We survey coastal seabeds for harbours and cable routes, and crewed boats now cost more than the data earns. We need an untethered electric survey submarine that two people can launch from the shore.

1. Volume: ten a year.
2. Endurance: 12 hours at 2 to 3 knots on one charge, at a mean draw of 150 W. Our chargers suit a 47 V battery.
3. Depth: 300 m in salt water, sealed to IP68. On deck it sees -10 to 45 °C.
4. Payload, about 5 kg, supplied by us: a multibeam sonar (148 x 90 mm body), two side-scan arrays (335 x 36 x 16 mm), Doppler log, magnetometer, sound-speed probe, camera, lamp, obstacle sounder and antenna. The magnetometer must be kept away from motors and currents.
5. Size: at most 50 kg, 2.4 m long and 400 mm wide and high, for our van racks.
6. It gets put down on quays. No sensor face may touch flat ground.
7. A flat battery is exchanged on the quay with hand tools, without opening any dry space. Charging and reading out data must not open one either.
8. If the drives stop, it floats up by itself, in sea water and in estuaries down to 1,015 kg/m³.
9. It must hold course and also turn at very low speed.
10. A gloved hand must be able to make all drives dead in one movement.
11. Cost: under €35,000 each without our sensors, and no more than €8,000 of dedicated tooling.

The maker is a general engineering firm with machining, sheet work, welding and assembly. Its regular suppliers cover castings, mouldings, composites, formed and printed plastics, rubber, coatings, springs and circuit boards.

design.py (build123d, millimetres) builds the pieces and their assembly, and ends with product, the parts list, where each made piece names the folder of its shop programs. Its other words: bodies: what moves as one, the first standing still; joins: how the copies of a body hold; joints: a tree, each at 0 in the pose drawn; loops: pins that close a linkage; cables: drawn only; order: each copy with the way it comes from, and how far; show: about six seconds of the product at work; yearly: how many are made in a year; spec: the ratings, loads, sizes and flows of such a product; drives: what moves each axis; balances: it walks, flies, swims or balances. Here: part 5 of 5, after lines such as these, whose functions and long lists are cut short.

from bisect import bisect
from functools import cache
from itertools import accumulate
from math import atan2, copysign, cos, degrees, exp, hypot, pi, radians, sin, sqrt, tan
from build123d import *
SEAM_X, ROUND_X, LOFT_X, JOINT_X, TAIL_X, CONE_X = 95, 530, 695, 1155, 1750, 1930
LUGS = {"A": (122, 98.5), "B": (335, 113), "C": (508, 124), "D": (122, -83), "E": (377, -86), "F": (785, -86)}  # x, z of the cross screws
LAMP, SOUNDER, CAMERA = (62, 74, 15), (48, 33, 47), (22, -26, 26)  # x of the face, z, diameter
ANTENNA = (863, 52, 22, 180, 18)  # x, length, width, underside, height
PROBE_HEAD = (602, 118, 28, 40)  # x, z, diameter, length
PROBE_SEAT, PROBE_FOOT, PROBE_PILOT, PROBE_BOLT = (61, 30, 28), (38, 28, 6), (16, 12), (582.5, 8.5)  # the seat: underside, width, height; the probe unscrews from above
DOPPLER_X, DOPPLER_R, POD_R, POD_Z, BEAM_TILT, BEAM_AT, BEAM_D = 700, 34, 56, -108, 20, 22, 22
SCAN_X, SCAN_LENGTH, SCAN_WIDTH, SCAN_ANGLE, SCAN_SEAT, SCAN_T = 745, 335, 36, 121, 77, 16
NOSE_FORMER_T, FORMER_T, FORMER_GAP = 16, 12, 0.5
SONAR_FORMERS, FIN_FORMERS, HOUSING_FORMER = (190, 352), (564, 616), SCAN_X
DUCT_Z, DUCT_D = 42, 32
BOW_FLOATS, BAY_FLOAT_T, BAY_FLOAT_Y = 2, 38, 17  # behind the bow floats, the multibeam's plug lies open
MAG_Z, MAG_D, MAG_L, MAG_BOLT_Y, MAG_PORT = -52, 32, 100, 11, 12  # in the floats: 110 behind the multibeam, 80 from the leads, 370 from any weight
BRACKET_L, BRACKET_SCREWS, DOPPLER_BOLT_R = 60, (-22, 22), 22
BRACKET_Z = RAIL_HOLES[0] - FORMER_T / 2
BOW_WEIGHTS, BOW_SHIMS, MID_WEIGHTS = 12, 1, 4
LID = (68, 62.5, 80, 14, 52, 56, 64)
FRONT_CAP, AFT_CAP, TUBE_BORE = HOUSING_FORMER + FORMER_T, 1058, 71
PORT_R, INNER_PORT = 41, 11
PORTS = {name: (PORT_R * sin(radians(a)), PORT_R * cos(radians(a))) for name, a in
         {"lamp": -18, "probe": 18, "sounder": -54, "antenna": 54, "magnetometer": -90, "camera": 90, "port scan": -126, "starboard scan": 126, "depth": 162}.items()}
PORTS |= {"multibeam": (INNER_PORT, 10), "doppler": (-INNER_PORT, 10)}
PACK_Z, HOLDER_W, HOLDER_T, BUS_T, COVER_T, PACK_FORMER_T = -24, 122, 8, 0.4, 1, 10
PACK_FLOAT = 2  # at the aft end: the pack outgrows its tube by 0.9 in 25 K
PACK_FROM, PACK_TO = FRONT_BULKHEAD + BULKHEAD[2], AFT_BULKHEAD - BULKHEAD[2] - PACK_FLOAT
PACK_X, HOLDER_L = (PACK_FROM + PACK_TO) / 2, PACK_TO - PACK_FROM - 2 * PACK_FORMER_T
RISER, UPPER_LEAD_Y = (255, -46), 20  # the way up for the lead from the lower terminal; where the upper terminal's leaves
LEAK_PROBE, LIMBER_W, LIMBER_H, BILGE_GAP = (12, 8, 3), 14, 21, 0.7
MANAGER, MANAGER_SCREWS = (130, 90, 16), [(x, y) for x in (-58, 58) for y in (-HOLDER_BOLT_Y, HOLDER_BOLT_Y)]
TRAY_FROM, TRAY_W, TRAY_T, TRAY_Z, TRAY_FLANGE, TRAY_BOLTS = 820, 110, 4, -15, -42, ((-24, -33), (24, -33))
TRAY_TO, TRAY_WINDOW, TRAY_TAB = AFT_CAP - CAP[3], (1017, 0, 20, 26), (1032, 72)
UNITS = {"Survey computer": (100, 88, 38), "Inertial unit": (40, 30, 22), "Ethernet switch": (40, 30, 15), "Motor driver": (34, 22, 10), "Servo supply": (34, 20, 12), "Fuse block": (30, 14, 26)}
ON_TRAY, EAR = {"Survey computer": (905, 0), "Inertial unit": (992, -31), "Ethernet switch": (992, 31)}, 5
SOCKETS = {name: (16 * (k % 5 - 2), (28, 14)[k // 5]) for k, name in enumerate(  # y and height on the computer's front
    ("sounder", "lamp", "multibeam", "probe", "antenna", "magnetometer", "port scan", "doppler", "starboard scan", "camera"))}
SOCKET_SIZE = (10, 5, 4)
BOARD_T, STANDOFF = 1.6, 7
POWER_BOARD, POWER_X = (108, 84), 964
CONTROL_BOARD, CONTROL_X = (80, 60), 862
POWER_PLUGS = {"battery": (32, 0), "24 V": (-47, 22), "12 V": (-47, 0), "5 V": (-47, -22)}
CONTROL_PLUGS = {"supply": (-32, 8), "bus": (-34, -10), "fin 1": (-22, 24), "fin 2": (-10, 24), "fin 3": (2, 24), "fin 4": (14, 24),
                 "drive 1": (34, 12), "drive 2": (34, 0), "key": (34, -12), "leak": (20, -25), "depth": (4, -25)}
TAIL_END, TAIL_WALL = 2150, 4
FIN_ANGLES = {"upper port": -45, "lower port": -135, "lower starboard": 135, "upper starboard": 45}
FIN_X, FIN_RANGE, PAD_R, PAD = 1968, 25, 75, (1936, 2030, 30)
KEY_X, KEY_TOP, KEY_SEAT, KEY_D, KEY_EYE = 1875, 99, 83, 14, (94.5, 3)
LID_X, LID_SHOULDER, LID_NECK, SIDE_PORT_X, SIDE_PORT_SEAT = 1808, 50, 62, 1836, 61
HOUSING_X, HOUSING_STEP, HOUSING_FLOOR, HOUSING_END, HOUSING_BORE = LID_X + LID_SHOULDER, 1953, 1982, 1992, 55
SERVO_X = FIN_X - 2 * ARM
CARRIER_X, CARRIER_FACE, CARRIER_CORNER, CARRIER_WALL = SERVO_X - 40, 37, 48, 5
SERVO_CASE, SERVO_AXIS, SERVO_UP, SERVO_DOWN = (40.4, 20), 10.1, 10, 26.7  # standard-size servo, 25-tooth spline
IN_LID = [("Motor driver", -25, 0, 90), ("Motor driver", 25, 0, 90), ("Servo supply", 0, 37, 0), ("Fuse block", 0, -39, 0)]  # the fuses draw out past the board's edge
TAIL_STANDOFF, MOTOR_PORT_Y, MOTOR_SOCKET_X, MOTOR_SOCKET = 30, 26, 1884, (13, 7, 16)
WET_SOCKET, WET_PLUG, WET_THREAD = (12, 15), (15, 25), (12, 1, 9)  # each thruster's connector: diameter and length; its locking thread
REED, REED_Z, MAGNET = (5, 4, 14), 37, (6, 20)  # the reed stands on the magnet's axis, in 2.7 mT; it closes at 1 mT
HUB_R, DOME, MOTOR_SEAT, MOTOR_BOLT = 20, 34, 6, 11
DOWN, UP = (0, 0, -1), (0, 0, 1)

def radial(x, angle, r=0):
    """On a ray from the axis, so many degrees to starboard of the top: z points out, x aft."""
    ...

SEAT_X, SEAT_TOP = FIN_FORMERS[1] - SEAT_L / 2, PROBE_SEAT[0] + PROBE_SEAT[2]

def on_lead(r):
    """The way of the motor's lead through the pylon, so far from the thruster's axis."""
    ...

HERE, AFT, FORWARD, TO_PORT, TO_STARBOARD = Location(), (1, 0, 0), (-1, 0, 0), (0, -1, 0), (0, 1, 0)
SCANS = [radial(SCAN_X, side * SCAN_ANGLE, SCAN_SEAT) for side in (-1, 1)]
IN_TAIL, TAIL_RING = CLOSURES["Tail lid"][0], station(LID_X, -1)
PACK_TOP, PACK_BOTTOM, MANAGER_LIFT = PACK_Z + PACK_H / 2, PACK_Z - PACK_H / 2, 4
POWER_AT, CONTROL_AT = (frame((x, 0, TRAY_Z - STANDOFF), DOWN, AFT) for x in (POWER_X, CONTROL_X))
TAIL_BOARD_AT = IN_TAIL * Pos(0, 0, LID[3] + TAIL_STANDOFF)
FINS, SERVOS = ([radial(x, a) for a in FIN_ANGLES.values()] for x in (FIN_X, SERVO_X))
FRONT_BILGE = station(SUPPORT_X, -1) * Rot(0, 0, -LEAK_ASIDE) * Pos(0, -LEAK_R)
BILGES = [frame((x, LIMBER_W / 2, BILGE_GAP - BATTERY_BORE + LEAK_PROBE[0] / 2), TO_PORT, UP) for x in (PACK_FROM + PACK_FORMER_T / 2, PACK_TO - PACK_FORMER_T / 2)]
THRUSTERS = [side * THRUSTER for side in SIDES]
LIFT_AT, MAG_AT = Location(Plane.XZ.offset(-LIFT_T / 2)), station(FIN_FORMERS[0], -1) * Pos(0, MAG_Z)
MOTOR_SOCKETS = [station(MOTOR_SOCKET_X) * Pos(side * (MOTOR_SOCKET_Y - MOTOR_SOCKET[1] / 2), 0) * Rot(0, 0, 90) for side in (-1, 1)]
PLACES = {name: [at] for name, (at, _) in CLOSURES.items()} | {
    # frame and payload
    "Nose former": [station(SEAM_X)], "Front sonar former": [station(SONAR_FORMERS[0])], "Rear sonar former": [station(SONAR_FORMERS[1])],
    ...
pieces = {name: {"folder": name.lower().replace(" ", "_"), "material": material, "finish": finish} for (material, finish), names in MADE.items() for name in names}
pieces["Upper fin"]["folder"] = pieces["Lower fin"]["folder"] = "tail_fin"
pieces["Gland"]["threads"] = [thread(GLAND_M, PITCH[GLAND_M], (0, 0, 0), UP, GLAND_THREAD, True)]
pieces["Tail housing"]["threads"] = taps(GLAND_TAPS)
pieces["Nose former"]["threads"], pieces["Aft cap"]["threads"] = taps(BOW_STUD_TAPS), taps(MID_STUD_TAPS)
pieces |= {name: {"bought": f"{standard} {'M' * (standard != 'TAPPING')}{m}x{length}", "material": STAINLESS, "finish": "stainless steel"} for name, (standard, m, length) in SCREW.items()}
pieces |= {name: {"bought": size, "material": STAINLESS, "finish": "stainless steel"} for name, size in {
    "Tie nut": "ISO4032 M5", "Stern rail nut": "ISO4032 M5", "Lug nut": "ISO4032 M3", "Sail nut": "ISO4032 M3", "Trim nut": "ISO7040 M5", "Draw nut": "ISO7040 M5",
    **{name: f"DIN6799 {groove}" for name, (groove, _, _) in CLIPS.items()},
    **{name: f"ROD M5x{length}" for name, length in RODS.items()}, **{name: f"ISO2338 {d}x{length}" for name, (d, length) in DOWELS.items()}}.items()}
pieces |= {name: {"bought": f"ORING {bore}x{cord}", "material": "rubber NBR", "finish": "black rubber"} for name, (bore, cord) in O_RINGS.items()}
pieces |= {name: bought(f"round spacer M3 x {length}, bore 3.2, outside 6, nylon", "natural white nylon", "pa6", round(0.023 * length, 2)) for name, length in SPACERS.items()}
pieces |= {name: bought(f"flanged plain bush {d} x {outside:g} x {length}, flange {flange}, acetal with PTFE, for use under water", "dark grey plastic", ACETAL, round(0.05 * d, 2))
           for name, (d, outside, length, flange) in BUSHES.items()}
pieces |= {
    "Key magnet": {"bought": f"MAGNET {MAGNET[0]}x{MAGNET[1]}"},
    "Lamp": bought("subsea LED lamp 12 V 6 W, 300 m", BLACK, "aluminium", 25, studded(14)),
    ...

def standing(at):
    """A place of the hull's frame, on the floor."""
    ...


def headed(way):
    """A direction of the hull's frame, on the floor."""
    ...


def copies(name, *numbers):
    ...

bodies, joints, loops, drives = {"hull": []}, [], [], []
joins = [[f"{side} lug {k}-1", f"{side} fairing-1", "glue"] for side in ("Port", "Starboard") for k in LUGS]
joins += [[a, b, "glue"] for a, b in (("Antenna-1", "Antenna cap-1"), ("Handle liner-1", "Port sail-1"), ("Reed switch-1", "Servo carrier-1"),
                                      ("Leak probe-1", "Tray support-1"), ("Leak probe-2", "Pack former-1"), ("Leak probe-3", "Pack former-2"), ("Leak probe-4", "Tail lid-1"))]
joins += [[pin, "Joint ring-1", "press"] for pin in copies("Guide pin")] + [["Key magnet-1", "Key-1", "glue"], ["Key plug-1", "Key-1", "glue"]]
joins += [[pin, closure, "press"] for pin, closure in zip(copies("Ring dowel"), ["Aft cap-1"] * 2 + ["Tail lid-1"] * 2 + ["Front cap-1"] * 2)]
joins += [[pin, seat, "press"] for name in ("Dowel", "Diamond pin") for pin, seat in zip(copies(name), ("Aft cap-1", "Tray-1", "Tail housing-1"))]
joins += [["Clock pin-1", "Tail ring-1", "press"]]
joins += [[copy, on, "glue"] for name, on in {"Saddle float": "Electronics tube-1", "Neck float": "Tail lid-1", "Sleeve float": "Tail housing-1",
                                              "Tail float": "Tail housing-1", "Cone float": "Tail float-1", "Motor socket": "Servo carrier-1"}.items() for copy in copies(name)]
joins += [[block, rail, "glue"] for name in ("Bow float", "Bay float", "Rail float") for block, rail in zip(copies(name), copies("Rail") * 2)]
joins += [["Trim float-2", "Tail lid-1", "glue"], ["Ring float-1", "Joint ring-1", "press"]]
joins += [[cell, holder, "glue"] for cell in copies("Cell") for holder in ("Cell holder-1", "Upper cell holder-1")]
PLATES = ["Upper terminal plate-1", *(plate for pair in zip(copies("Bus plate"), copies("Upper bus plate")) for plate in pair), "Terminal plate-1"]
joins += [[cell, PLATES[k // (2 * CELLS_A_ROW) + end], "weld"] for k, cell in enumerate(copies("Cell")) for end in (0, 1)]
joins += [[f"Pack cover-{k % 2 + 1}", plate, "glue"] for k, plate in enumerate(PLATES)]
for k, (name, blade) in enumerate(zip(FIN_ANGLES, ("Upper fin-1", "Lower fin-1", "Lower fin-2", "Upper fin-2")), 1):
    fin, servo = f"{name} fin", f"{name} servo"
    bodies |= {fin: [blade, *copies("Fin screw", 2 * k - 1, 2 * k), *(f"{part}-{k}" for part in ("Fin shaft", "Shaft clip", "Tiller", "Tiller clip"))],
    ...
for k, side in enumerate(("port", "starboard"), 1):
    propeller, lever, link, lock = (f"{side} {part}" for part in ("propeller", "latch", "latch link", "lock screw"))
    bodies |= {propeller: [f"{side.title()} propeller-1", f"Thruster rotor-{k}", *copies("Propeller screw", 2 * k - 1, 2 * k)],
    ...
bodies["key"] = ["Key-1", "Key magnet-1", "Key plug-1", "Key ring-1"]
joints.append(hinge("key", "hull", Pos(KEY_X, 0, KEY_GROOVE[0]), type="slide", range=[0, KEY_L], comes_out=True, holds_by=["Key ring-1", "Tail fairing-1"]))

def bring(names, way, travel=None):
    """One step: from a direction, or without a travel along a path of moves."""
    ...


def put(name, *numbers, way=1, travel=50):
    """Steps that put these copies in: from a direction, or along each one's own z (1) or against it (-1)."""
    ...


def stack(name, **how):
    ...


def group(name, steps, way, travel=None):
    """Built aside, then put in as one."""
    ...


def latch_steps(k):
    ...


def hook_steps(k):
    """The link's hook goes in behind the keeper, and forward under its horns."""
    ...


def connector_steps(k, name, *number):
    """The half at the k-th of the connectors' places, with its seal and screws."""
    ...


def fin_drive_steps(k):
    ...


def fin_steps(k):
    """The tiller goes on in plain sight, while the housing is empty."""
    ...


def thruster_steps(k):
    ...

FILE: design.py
def fairing_steps(side, way):
    return group(f"{side} fairing", [*put(f"{side} fairing"), *(step for k, (_, z) in LUGS.items() for step in put(f"{side} lug {k}", way=(0, -way[1], -copysign(1, z))))], way, 130)


BRACKET_HELD = [k for k, at in enumerate(PLACES["Rail screw"], 1) if at.position.X > DOPPLER_X - BRACKET_L]
SONAR_HELD = [k for k, at in enumerate(PLACES["Rail screw"], 1) if SONAR_FORMERS[0] + FORMER_T < at.position.X < SONAR_FORMERS[1]]
FORMERS_HELD = [k for k in range(1, len(PLACES["Rail screw"]) + 1) if k not in BRACKET_HELD + SONAR_HELD]
FRAME_STEPS = [
    *put("Front sonar former"), *stack("Bow float"), *put("Rail", 1, way=TO_PORT, travel=80), *put("Rear sonar former"), *stack("Mid float"),
    *group("probe seat", [*put("Fin former", 1), *put("Probe seat", way=AFT), *put("Seat screw")], TO_STARBOARD, 200),
    *put("Tie rod", travel=420), *put("Tie nut"),
    *group("lifting frame", [*put("Lifting plate"), *put("Fin former", 2, way=DOWN, travel=100), *put("Housing former", way=DOWN, travel=100), *put("Lifting screw"), *put("Anode", 7),
                             *put("Bay float", 1, 3, way=TO_PORT, travel=100), *put("Bay float", 2, 4, way=TO_STARBOARD, travel=100)], [(40, 0, 0), (0, 200, 0)]),
    *put("Rail", 2, way=TO_STARBOARD, travel=80), *put("Rail screw", *FORMERS_HELD), *put("Stern rail screw"), *put("Stern rail nut", travel=20), *put("Rail float"), *put("Anode", 5, 6, travel=30),
    *put("Nose former", way=-1), *put("Bow rail screw"), *put("Magnetometer", way=DOWN, travel=70), bring(copies("Magnetometer screw"), [(21, 0, 0), (0, 0, -70)]),
    *put("Multibeam", way=DOWN, travel=140), *put("Rail screw", *SONAR_HELD), *put("Lamp"), *put("Sounder"), bring(["Camera-1", "Camera lens-1"], FORWARD, 50)]
ELECTRONICS_STEPS = [
    *put("Aft cap"), *put("Cap seal", 3, 4), *connector_steps(3, "Front plug"), *put("Anode", 3), *put("Vent plug", 1), *put("Ring dowel", 1, 2), *put("Dowel", 1), *put("Diamond pin", 1),
    *group("tray", [*put("Tray"), *put("Dowel", 2), *put("Diamond pin", 2)], FORWARD, 50), *put("Tray screw"),
    *(step for name in ON_TRAY for step in put(name)), *put("Unit screw"), *put("Board spacer"), *put("Power board"), *put("Control board", 1), *put("Board screw"),
    *group("tray support", [*put("Tray support"), *put("Support ring"), *put("Leak probe", 1)], FORWARD, 50), *put("Support screw", travel=90), *put("Electronics tube", way=-1, travel=320),
    *group("front cap", [*put("Front cap"), *put("Cap seal", 1, 2), *put("Penetrator"), *put("Depth sensor"), *put("Ring dowel", 5, 6)], FORWARD, 60), *put("Cap screw"),
    *latch_steps(1), *latch_steps(2), *put("Latch screw"), *put("Joint ring", travel=90), *put("Joint ring screw", travel=90), *put("Guide pin"), *put("Skin nut", way=FORWARD, travel=30),
    *put("Ring float", travel=70), *put("Trim stud", 3, 4, travel=90), *put("Trim float", 1, travel=90), *stack("Trim weight", travel=70)[BOW_WEIGHTS:], *put("Trim nut", 3, 4),
    *(bring([block], at.y_axis.direction, 40) for block, at in zip(copies("Saddle float"), PLACES["Saddle float"]))]
BELLY_STEPS = [
    *group("Doppler log", [*put("Doppler log"), *put("Doppler bracket"), *put("Doppler screw")], DOWN, 120), *put("Rail screw", *BRACKET_HELD), *put("Side-scan array"), *put("Side-scan screw")]
SKIN_STEPS = [
    *fairing_steps("Port", TO_PORT), *fairing_steps("Starboard", TO_STARBOARD),
    *put("Lug nut"), *put("Lug screw"), *put("Anchor screw"), *put("Skin screw"), *put("Port wing", way=TO_PORT, travel=70), *put("Starboard wing", way=TO_STARBOARD, travel=70), *put("Wing screw"),
    *put("Doppler pod", way=-1), *put("Pod screw"), *put("Port sail", way=TO_PORT), *put("Handle liner", way=TO_STARBOARD),
    *group("antenna", [*put("Antenna cap"), *put("Antenna", way=-1)], TO_STARBOARD, 50), *put("Starboard sail", way=TO_STARBOARD), *put("Sail nut"), *put("Sail screw"),
    bring(["Sound-speed probe-1", *copies("Probe mirror")], UP, 80), *put("Probe screw", travel=70),
    *put("Trim stud", 1, 2), *stack("Trim weight", travel=90)[:BOW_WEIGHTS], *stack("Trim shim", travel=90), *put("Trim nut", 1, 2),
    *put("Nose cap", way=FORWARD, travel=100), *put("Nose screw", travel=70)]
PACK_STEPS = [
    *put("Cell holder"), *put("Cell", way=UP, travel=80), *put("Upper cell holder", way=UP), *put("Pack former", way=-1), *put("Holder screw"), *put("Pack side"), *put("Pack side screw"),
    *(bring(PLATES[k::2], way, 30) for k, way in enumerate((UP, DOWN))), *put("Pack cover"), *put("Leak probe", 2, 3, way=DOWN),
    *put("Manager spacer"), *put("Battery manager"), *put("Manager screw")]
BATTERY_STEPS = [
    *put("Front bulkhead"), *put("Bulkhead seal", 1, 2), *connector_steps(1, "Module socket", 1), *put("Vent plug", 2), *put("Anode", 1),
    *group("pack", PACK_STEPS, AFT, 50), *put("Pack screw"), *put("Battery tube", travel=640),
    *group("aft bulkhead", [*put("Aft bulkhead"), *put("Bulkhead seal", 3, 4), *connector_steps(2, "Module socket", 2), *put("Anode", 2)], AFT, 70),
    *put("Bulkhead screw"), *put("Bonding washer"), *put("Bonding screw"), *put("Keeper", way=FORWARD), *put("Keeper screw")]
LID_STEPS = [
    *put("Tail lid"), *put("Lid seal"), *connector_steps(4, "Tail plug"), *put("Anode", 4), *put("Ring dowel", 3, 4), *put("Vent plug", 3), *put("Charging port"), *put("Leak probe", 4),
    *put("Motor driver", travel=80), *put("Servo supply", travel=80), *put("Driver screw", *range(1, 7), travel=80),
    *put("Tail board spacer", travel=80), *put("Control board", 2), *put("Tail board screw", travel=80), *put("Fuse block", travel=80), *put("Driver screw", 7, 8, travel=80),
    *put("Neck float", 1, way=UP), *put("Neck float", 2, way=DOWN),
    *group("tail ring", [*put("Tail ring"), *put("Tail sleeve"), *put("Clock pin")], FORWARD, 50), *put("Lid screw"), *put("Trim float", 2)]
CARRIER_STEPS = [*put("Servo carrier"), *put("Reed switch"), *put("Motor socket", way=-1), *(step for k in range(1, 5) for step in fin_drive_steps(k))]
# Carrier, lid and cone go on after glands and fins, so each comes off without them.
TAIL_STEPS = [
    *put("Tail housing"), *put("Dowel", 3, travel=140), *put("Thruster socket"), *put("Tail float"), *put("Cone float"), *put("Sleeve float", 1, way=TO_PORT), *put("Sleeve float", 2, way=TO_STARBOARD),
    *put("Tail fairing", way=AFT, travel=400), *(step for k in range(1, 5) for step in fin_steps(k)), *put("Upper fin"), *put("Lower fin"), *put("Fin screw"),
    *group("servos", CARRIER_STEPS, FORWARD, 250), *put("Carrier screw", travel=250), *group("lid", LID_STEPS, FORWARD, 160), *put("Tail housing screw"),
    *put("Hatch", 1, way=TO_PORT), *put("Hatch", 2, way=TO_STARBOARD), *put("Hatch screw"),
    *(bring([plug], [(12, 0, 0), (0, side * 100, 0)]) for plug, side in zip(copies("Thruster plug"), (-1, 1))),
    *group("cone", [*put("Tail cone"), *thruster_steps(1), *thruster_steps(2)], AFT, 220), *put("Cone screw")]
STERN_STEPS = [*group("tail", TAIL_STEPS, AFT, 60), *put("Tail screw"), *group("key", [*put("Key"), *put("Key magnet", way=-1), *put("Key plug", way=-1), *put("Key ring", way=-1)], UP, 40)]
HOUSING_SCREW_STEPS = [bring([copy], [(-24, 0, 0), (0, 0, copysign(90, at.position.Z))]) for copy, at in zip(copies("Housing screw"), PLACES["Housing screw"])]
order = [*FRAME_STEPS, *group("electronics", ELECTRONICS_STEPS, AFT, 50), *HOUSING_SCREW_STEPS, *BELLY_STEPS,
         *group("battery", BATTERY_STEPS, AFT, 60), *hook_steps(1), *hook_steps(2), *SKIN_STEPS, *STERN_STEPS]


def lead(d, finish, *corners):
    """A cable of the hull along these corners, each rounded to over three diameters."""
    points = [Vector(c.position if isinstance(c, Location) else c) for c in corners]
    ways = [(b - a).normalized() for a, b in zip(points, points[1:])]
    through = [(points[0], ways[0])]
    for point, before, after in zip(points[1:], ways, ways[1:]):
        reach = 3.2 * d * tan(radians(before.get_angle(after)) / 2)
        through += [(point - before * reach, before), (point + after * reach, after)] if reach > 0.05 else []
    return {"d": d, "finish": finish, "through": [["hull", standing(at), headed(way)] for at, way in [*through, (points[-1], ways[-1])]]}


def wet_lead(name, *way):
    """From a sensor through its penetrator."""
    return lead(5, "black rubber", *way, (FRONT_CAP - 41, *PORTS[name]), (FRONT_CAP + 18, *PORTS[name]))


def coil(x0, x1, r0, r1, start, turns=1, rise=0):
    """The corners of a service loop about the hull's axis, from that angle on."""
    steps = round(6 * abs(turns))
    return [Pos(0, 0, rise * t) * radial(x0 + (x1 - x0) * t, start + 360 * turns * t, r0 + (r1 - r0) * t) for t in (k / steps for k in range(1, steps + 1))]


def cap_loop(name, r, rise=0):
    """Behind the front cap each lead makes one turn, which lets the cap come 180 off the tube."""
    y, z = PORTS[name]
    return [(FRONT_CAP + 18, y, z), (FRONT_CAP + 29, y, z), *coil(FRONT_CAP + 29, TRAY_FROM - 6, PORT_R + 10, r, degrees(atan2(y, z)), rise=rise)]


def dry_lead(name):
    """From a penetrator to its keyed socket on the survey computer."""
    front, (y, height) = COMPUTER_X - UNITS["Survey computer"][0] / 2, SOCKETS[name]
    return lead(3, GREY, *cap_loop(name, 26, 22), *((front + dx, y, TRAY_Z + TRAY_T + height) for dx in (-12, SOCKET_SIZE[2])))


def through_bulkhead(way, end, y, z):
    return [(end - way * 10, y, z), (end + way * 14, y / 2, 0), (end + way * 27 + (way > 0) * PACK_FLOAT, y / 2, 0)]


def bight(z):
    """Over the pack: it lets the aft bulkhead come 250 off the tube."""
    return [(PACK_TO - x, y, z) for x, y in ((170, 36), (50, 36), (50, 0), (150, 0), (150, -36), (60, -36))]


def in_duct(y, z, start=SONAR_FORMERS[0] - 12):
    return [(start, y, DUCT_Z + z), (FIN_FORMERS[1] + FORMER_T + BAY_FLOAT_T + 4, y, DUCT_Z + z)]


def plug(board, at, rise):
    """Up from a plug on a board."""
    return [board * Pos(*at, BOARD_T), board * Pos(*at, BOARD_T + rise)]


def past_tray(x, side):
    """Round the tray's edge to the survey computer's flank."""
    return [(x, side * 50, -40), (x, side * 61, -18), (x, side * 61, 8), (x, side * UNITS["Survey computer"][1] / 2, 8)]


def on_lid(y, z, height):
    return IN_TAIL * Pos(y, z, LID[3] + height)


COMPUTER_X, OVER_PACK, MANAGER_END = ON_TRAY["Survey computer"][0], PACK_TOP + 16, MANAGER[0] / 2
RED, GREY = "red rubber", "grey rubber"
# Supply rails, and what each feeds:
#   13S8P pack (47 V, 1.87 kWh) -> terminal plates -> battery manager (20 A fuse, protection), which has two outputs and one input:
#     Drive rail, behind its own contactor -> aft socket -> tail plug -> fuse block -> two motor drivers (7.5 A fuses, for 3 A rated and
#       7 A peak) and the servo supply (3 A fuse). The cores are 2.5 mm2 up to the fuse block and 0.75 mm2 behind it.
#     Hotel rail, behind the other contactor -> front socket -> front plug -> power board (4 A fuse that breaks 1500 A DC, clamp, 100 V switch that opens at 59 V).
#     Charge line, 55 V 8 A: charging port -> the third power contact of tail plug and aft socket -> the manager's charge input (10 A fuse,
#       diode). It meets neither rail, and the port's pins are dead at sea. A spare battery is charged at its aft socket.
#   24 V, 3 A: power board -> survey computer, and through it the multibeam, side-scan arrays, Doppler log and sounder, each on its wet lead.
#   12 V, 2 A: power board -> forward control board, and through the computer the lamp, camera, magnetometer and sound-speed probe.
#   5 V, 2 A: power board -> through the computer the inertial unit, Ethernet switch and antenna.
#   7.4 V, 10 A: servo supply -> tail control board -> four fin servos (0.8 A rated, 2.3 A stalled), whose own pots give the angle.
# Signals: CAN joins computer, both control boards and battery manager through the module plugs. The tail board gives the servos' and the
#   drivers' pulses and reads the tail's leak probe; the forward board reads the depth sensor and its leak probe, the manager the two
#   probes in the battery's bilge.
#   Ethernet runs from the switch through the battery to the charging port, where the survey is read out. The eight signal contacts are
#   two for CAN, two for the key and four for Ethernet.
# Stop: the key's magnet closes the reed switch, whose line runs straight over the tail board to the battery manager and holds both contactors in.
#   Without the key all drives are dead, on charge too: a charger closes only the hotel rail's contactor. There are no brakes or fans.
# Each cable is one sheath round all its cores, and the pack's 14 balance taps and thermistor are drawn as one
# Each thruster's lead is potted into its motor and plugs in at the tail housing.
# Each sensor's wet lead plugs in at the sensor; that plug is drawn as the lead's end
cables = [
    wet_lead("lamp", (SEAM_X, 0, LAMP[1]), (SEAM_X + 32, 0, LAMP[1]), *in_duct(0, 11)),
    wet_lead("sounder", (SEAM_X, 0, SOUNDER[1]), (SEAM_X + 32, 0, SOUNDER[1]), *in_duct(-5, 4)),
    wet_lead("camera", (SEAM_X, 0, CAMERA[1]), (SEAM_X + 34, 0, CAMERA[1]), *in_duct(11, -2, SEAM_X + 50)),

    wet_lead("magnetometer", MAG_AT, (FIN_FORMERS[0] + 28, 0, MAG_Z), (FIN_FORMERS[1] - 12, -11, 4), (in_duct(0, 0)[1][0], -11, 4)),
    wet_lead("multibeam", (SONAR_FORMERS[1] - 20, 0, DUCT_Z - 12), in_duct(0, -12)[1]),
    # A bight under its seat lets the probe come up out of the notch, to be unplugged.
    wet_lead("probe", (PROBE_HEAD[0], 0, SEAT_TOP - PROBE_PILOT[1]), (PROBE_HEAD[0], 0, PROBE_SEAT[0]), (SEAT_X - 16.5, 10, 28), (SEAT_X - 16.5, 10, -20), (SEAT_X + 16.5, 10, -20),
             *in_duct(8, 8, SEAT_X + 16.5)),
    wet_lead("doppler", (DOPPLER_X, 0, BRACKET_Z), (DOPPLER_X - 4, -2, INNER_PORT)),
    wet_lead("antenna", (ANTENNA[0], 7, ANTENNA[3]), (ANTENNA[0], 7, 84), (FRONT_CAP + 40, 20, 82), (FRONT_CAP - 41, 20, 82)),
    *(wet_lead(f"{name} scan", at * Pos(0, 0, SCAN_T / 2), at * Pos(FRONT_CAP - 41 - SCAN_X, 0, SCAN_T / 2)) for name, at in zip(("port", "starboard"), SCANS)),
    # electronics housing
    *(dry_lead(name) for name in SOCKETS),
    lead(4, RED, (AFT_CAP - 20, 0, 0), (TRAY_WINDOW[0] + 6, 0, 0), (TRAY_WINDOW[0] + 6, 0, -52), *plug(POWER_AT, POWER_PLUGS["battery"], 27)[::-1]),
    lead(3, RED, *plug(POWER_AT, POWER_PLUGS["24 V"], 16), *past_tray(POWER_X - 47, -1)),
    lead(3, RED, *plug(POWER_AT, POWER_PLUGS["12 V"], 24), *past_tray(POWER_X - 37, -1)),
    lead(3, RED, *plug(POWER_AT, POWER_PLUGS["5 V"], 16), *past_tray(POWER_X - 47, 1)),
    lead(2, RED, *plug(POWER_AT, POWER_PLUGS["12 V"], 30), *plug(CONTROL_AT, CONTROL_PLUGS["supply"], 30)[::-1]),
    lead(2, GREY, *plug(CONTROL_AT, CONTROL_PLUGS["bus"], 20), *past_tray(CONTROL_X, 1)),
    lead(2, GREY, *cap_loop("depth", PORT_R + 10), *plug(CONTROL_AT, CONTROL_PLUGS["depth"], 26)[::-1]),
    lead(2, GREY, *(FRONT_BILGE * Pos(0, y, LEAK_PROBE[2] / 2) for y in (LEAK_PROBE[1] / 2, 14)), *plug(CONTROL_AT, CONTROL_PLUGS["leak"], 24)[::-1]),
    lead(3, GREY, (AFT_CAP - 20, 0, 4), (COMPUTER_X + 50, 0, 4)),
    lead(3, GREY, (TRAY_WINDOW[0] - 5, 22, 0), (TRAY_WINDOW[0] + 3, 22, 0), (AFT_CAP - 28, 4, 2), (AFT_CAP - 20, 4, 2)),
    *(lead(3, GREY, (COMPUTER_X + 50, y, 0), (x - UNITS[name][0] / 2, y, 0)) for name, (x, y) in list(ON_TRAY.items())[1:]),
    # battery
    lead(4, RED, (PACK_X - RISER[0], UPPER_LEAD_Y, PACK_TOP + BUS_T), (PACK_X - RISER[0], UPPER_LEAD_Y, OVER_PACK), (PACK_X - MANAGER_END, UPPER_LEAD_Y, OVER_PACK)),
    lead(4, "black rubber", (PACK_X + RISER[0], RISER[1], PACK_BOTTOM), (PACK_X + RISER[0], RISER[1], OVER_PACK + 2), (PACK_X + MANAGER_END, -36, OVER_PACK - 2)),
    lead(3, GREY, (PACK_X - MANAGER_END - 24, 0, PACK_TOP + BUS_T), (PACK_X - MANAGER_END - 24, 0, OVER_PACK - 3), (PACK_X - MANAGER_END, -8, OVER_PACK - 3)),
    lead(5, RED, (PACK_X - MANAGER_END, 12, OVER_PACK - 2), *through_bulkhead(-1, PACK_FROM, 4, OVER_PACK - 2)),
    lead(5, RED, (PACK_X + MANAGER_END, 24, OVER_PACK - 2), *bight(OVER_PACK + 8), *through_bulkhead(1, PACK_TO, 4, OVER_PACK - 2)),
    lead(3, GREY, *through_bulkhead(-1, PACK_FROM, -8, OVER_PACK + 2)[::-1], (PACK_FROM + 60, -8, OVER_PACK + 13), *bight(OVER_PACK + 13), *through_bulkhead(1, PACK_TO, -8, OVER_PACK + 2)),
    *(lead(2, GREY, (x - 3 * way, 5.5, -76.5), (x + 2 * way, 0, -71.5), (x + 16 * way, 0, -71.5), (x + 16 * way, -24, OVER_PACK), (PACK_X + way * MANAGER_END, -24, OVER_PACK))
      for way, x in zip((-1, 1), (at.position.X for at in BILGES))),
    # tail
    lead(5, RED, on_lid(0, 0, 6), on_lid(0, 0, 22.5), on_lid(0, -32, 22.5)),
    *(lead(3.5, RED, on_lid(start, -32, 23.5), on_lid(x, y, 23.5), on_lid(x, y, UNITS[name][2])) for start, (name, x, y, _) in zip((-11, 11, 6), IN_LID)),
    lead(3, RED, on_lid(18 - SIDE_PORT_SEAT, 0, SIDE_PORT_X - LID_X - LID[3]), on_lid(-14, -4, 17), on_lid(-2, -4, 6)),
    lead(3, RED, on_lid(-12, 40, 12), on_lid(-12, 40, 52), *plug(TAIL_BOARD_AT, CONTROL_PLUGS["supply"], 20)[::-1]),
    lead(2, GREY, on_lid(0, -5, 6), on_lid(0, -5, 14), on_lid(-19, -22, 16), on_lid(-24, -38, 20), on_lid(-24, -38, 48), *plug(TAIL_BOARD_AT, CONTROL_PLUGS["bus"], 16)[::-1]),
    *(lead(2, GREY, on_lid(side * 25, -12, 10), on_lid(side * 25, -12, 18), on_lid(side * 20, -38, 20), on_lid(side * 20, -38, 50), *plug(TAIL_BOARD_AT, CONTROL_PLUGS[name], 18)[::-1])
      for side, name in ((-1, "drive 1"), (1, "drive 2"))),
    lead(2, GREY, on_lid(6, -56, 67.5), on_lid(19, -41, 67.5), on_lid(19, -41, 46), *plug(TAIL_BOARD_AT, CONTROL_PLUGS["leak"], 14)[::-1]),
    # A loop in each lead from the carrier lets the lid come 180 forward, clear of the fairing, to be unplugged.
    lead(2, GREY, (KEY_X, 0, REED_Z), (KEY_X, 0, 20), *coil(KEY_X, KEY_X - 3, 20, 20, 0, 2), *plug(TAIL_BOARD_AT, CONTROL_PLUGS["key"], 16)[::-1]),
    *(lead(2, GREY, at * Pos(SERVO_AXIS - SERVO_CASE[0], 0, 24), at * Pos(CARRIER_X + 2 - SERVO_X, 0, 24), *coil(CARRIER_X + 2, CARRIER_X - 11, 24, 24, angle, turns),
           *plug(TAIL_BOARD_AT, CONTROL_PLUGS[f"fin {k}"], 14)[::-1]) for k, at, angle, turns in zip((1, 2, 3, 4), SERVOS, FIN_ANGLES.values(), (1.5, 2, 1.5, 1.5))),
    *(lead(4, "black rubber", on_lid(side * MOTOR_PORT_Y, 10, 10), on_lid(side * MOTOR_PORT_Y, 14, 21), on_lid(side * 21, 40, 21), on_lid(side * 21, 40, 47),
           *coil(CARRIER_X - 11, CARRIER_X - 10, 36, 32, 30 * side, side * 7 / 6)[:-1], at * Pos(0, 0, -14), at * Pos(0, 0, SOCKET_SIZE[2])) for side, at in zip((-1, 1), MOTOR_SOCKETS)),
    # Two turns in the tail of each thruster's socket let the carrier stand clear of the housing while it is plugged in.
    *(lead(4, "black rubber", socket * Pos(0, 0, MOTOR_SOCKET[2] - SOCKET_SIZE[2]), socket * Pos(0, 0, SERVO_X + 20 - MOTOR_SOCKET_X),
           *coil(SERVO_X + 20, HOUSING_FLOOR - 21, r, r, 90 * side, 2)[:-1], *((x, side * MOTOR_PORT_Y, 0) for x in (HOUSING_FLOOR - 21, HOUSING_END - 18)))
      for side, r, socket in zip((-1, 1), (26, 21), MOTOR_SOCKETS)),
    # A loop in each thruster's lead lets the cone come 130 aft, which bares the plug.
    *(lead(4, "black rubber", wet * Pos(0, 0, WET_PLUG[1]), *((HOUSING_END + x, side * y, z) for x, y, z in ((45, MOTOR_PORT_Y, 0), (45, 24, 34), (6, 39, 34), (6, 39, -34), (36, 34, -34))),
           *(at * Pos(point) for point in (on_lead(83), on_lead(0), Vector(0, 0, MOTOR_SEAT)))) for side, wet, at in zip((-1, 1), PLACES["Thruster plug"], THRUSTERS)),
]


def swim(pitch, yaw, port, starboard, seconds):
    """Mixes the four fins for pitch and yaw; the propellers have made so many turns ahead by then, the right-handed port one against its axis, which points aft."""
    fins = {f"{name} fin": round(pitch * copysign(1, a) + yaw * copysign(1, 90 - abs(a))) for name, a in FIN_ANGLES.items()}
    return {"move": fins | {"port propeller": -360 * port, "starboard propeller": 360 * starboard}, "seconds": seconds, "steady": True}


product = {
    "name": "Electric autonomous survey submarine",
    "yearly": 10,
    "pieces": pieces,
    "bodies": bodies,
    "joins": joins,
    "joints": joints,
    "loops": loops,
    "drives": drives,
    "balances": True,
    "cables": cables,
    "order": order,
    "show": [swim(0, 0, 1, 1, 0.6), swim(FIN_RANGE, 0, 3, 3, 1), swim(-FIN_RANGE, 0, 5, 5, 1.2), swim(0, FIN_RANGE, 6, 8, 1.2), swim(0, -FIN_RANGE, 9, 9, 1.2), swim(0, 0, 11, 11, 0.8)],
    "spec": {"grams": 45000, "size": [None, TAIL_END, None], "volts": 47, "watts": 150, "ip": 68, "run_hours": 12},
}
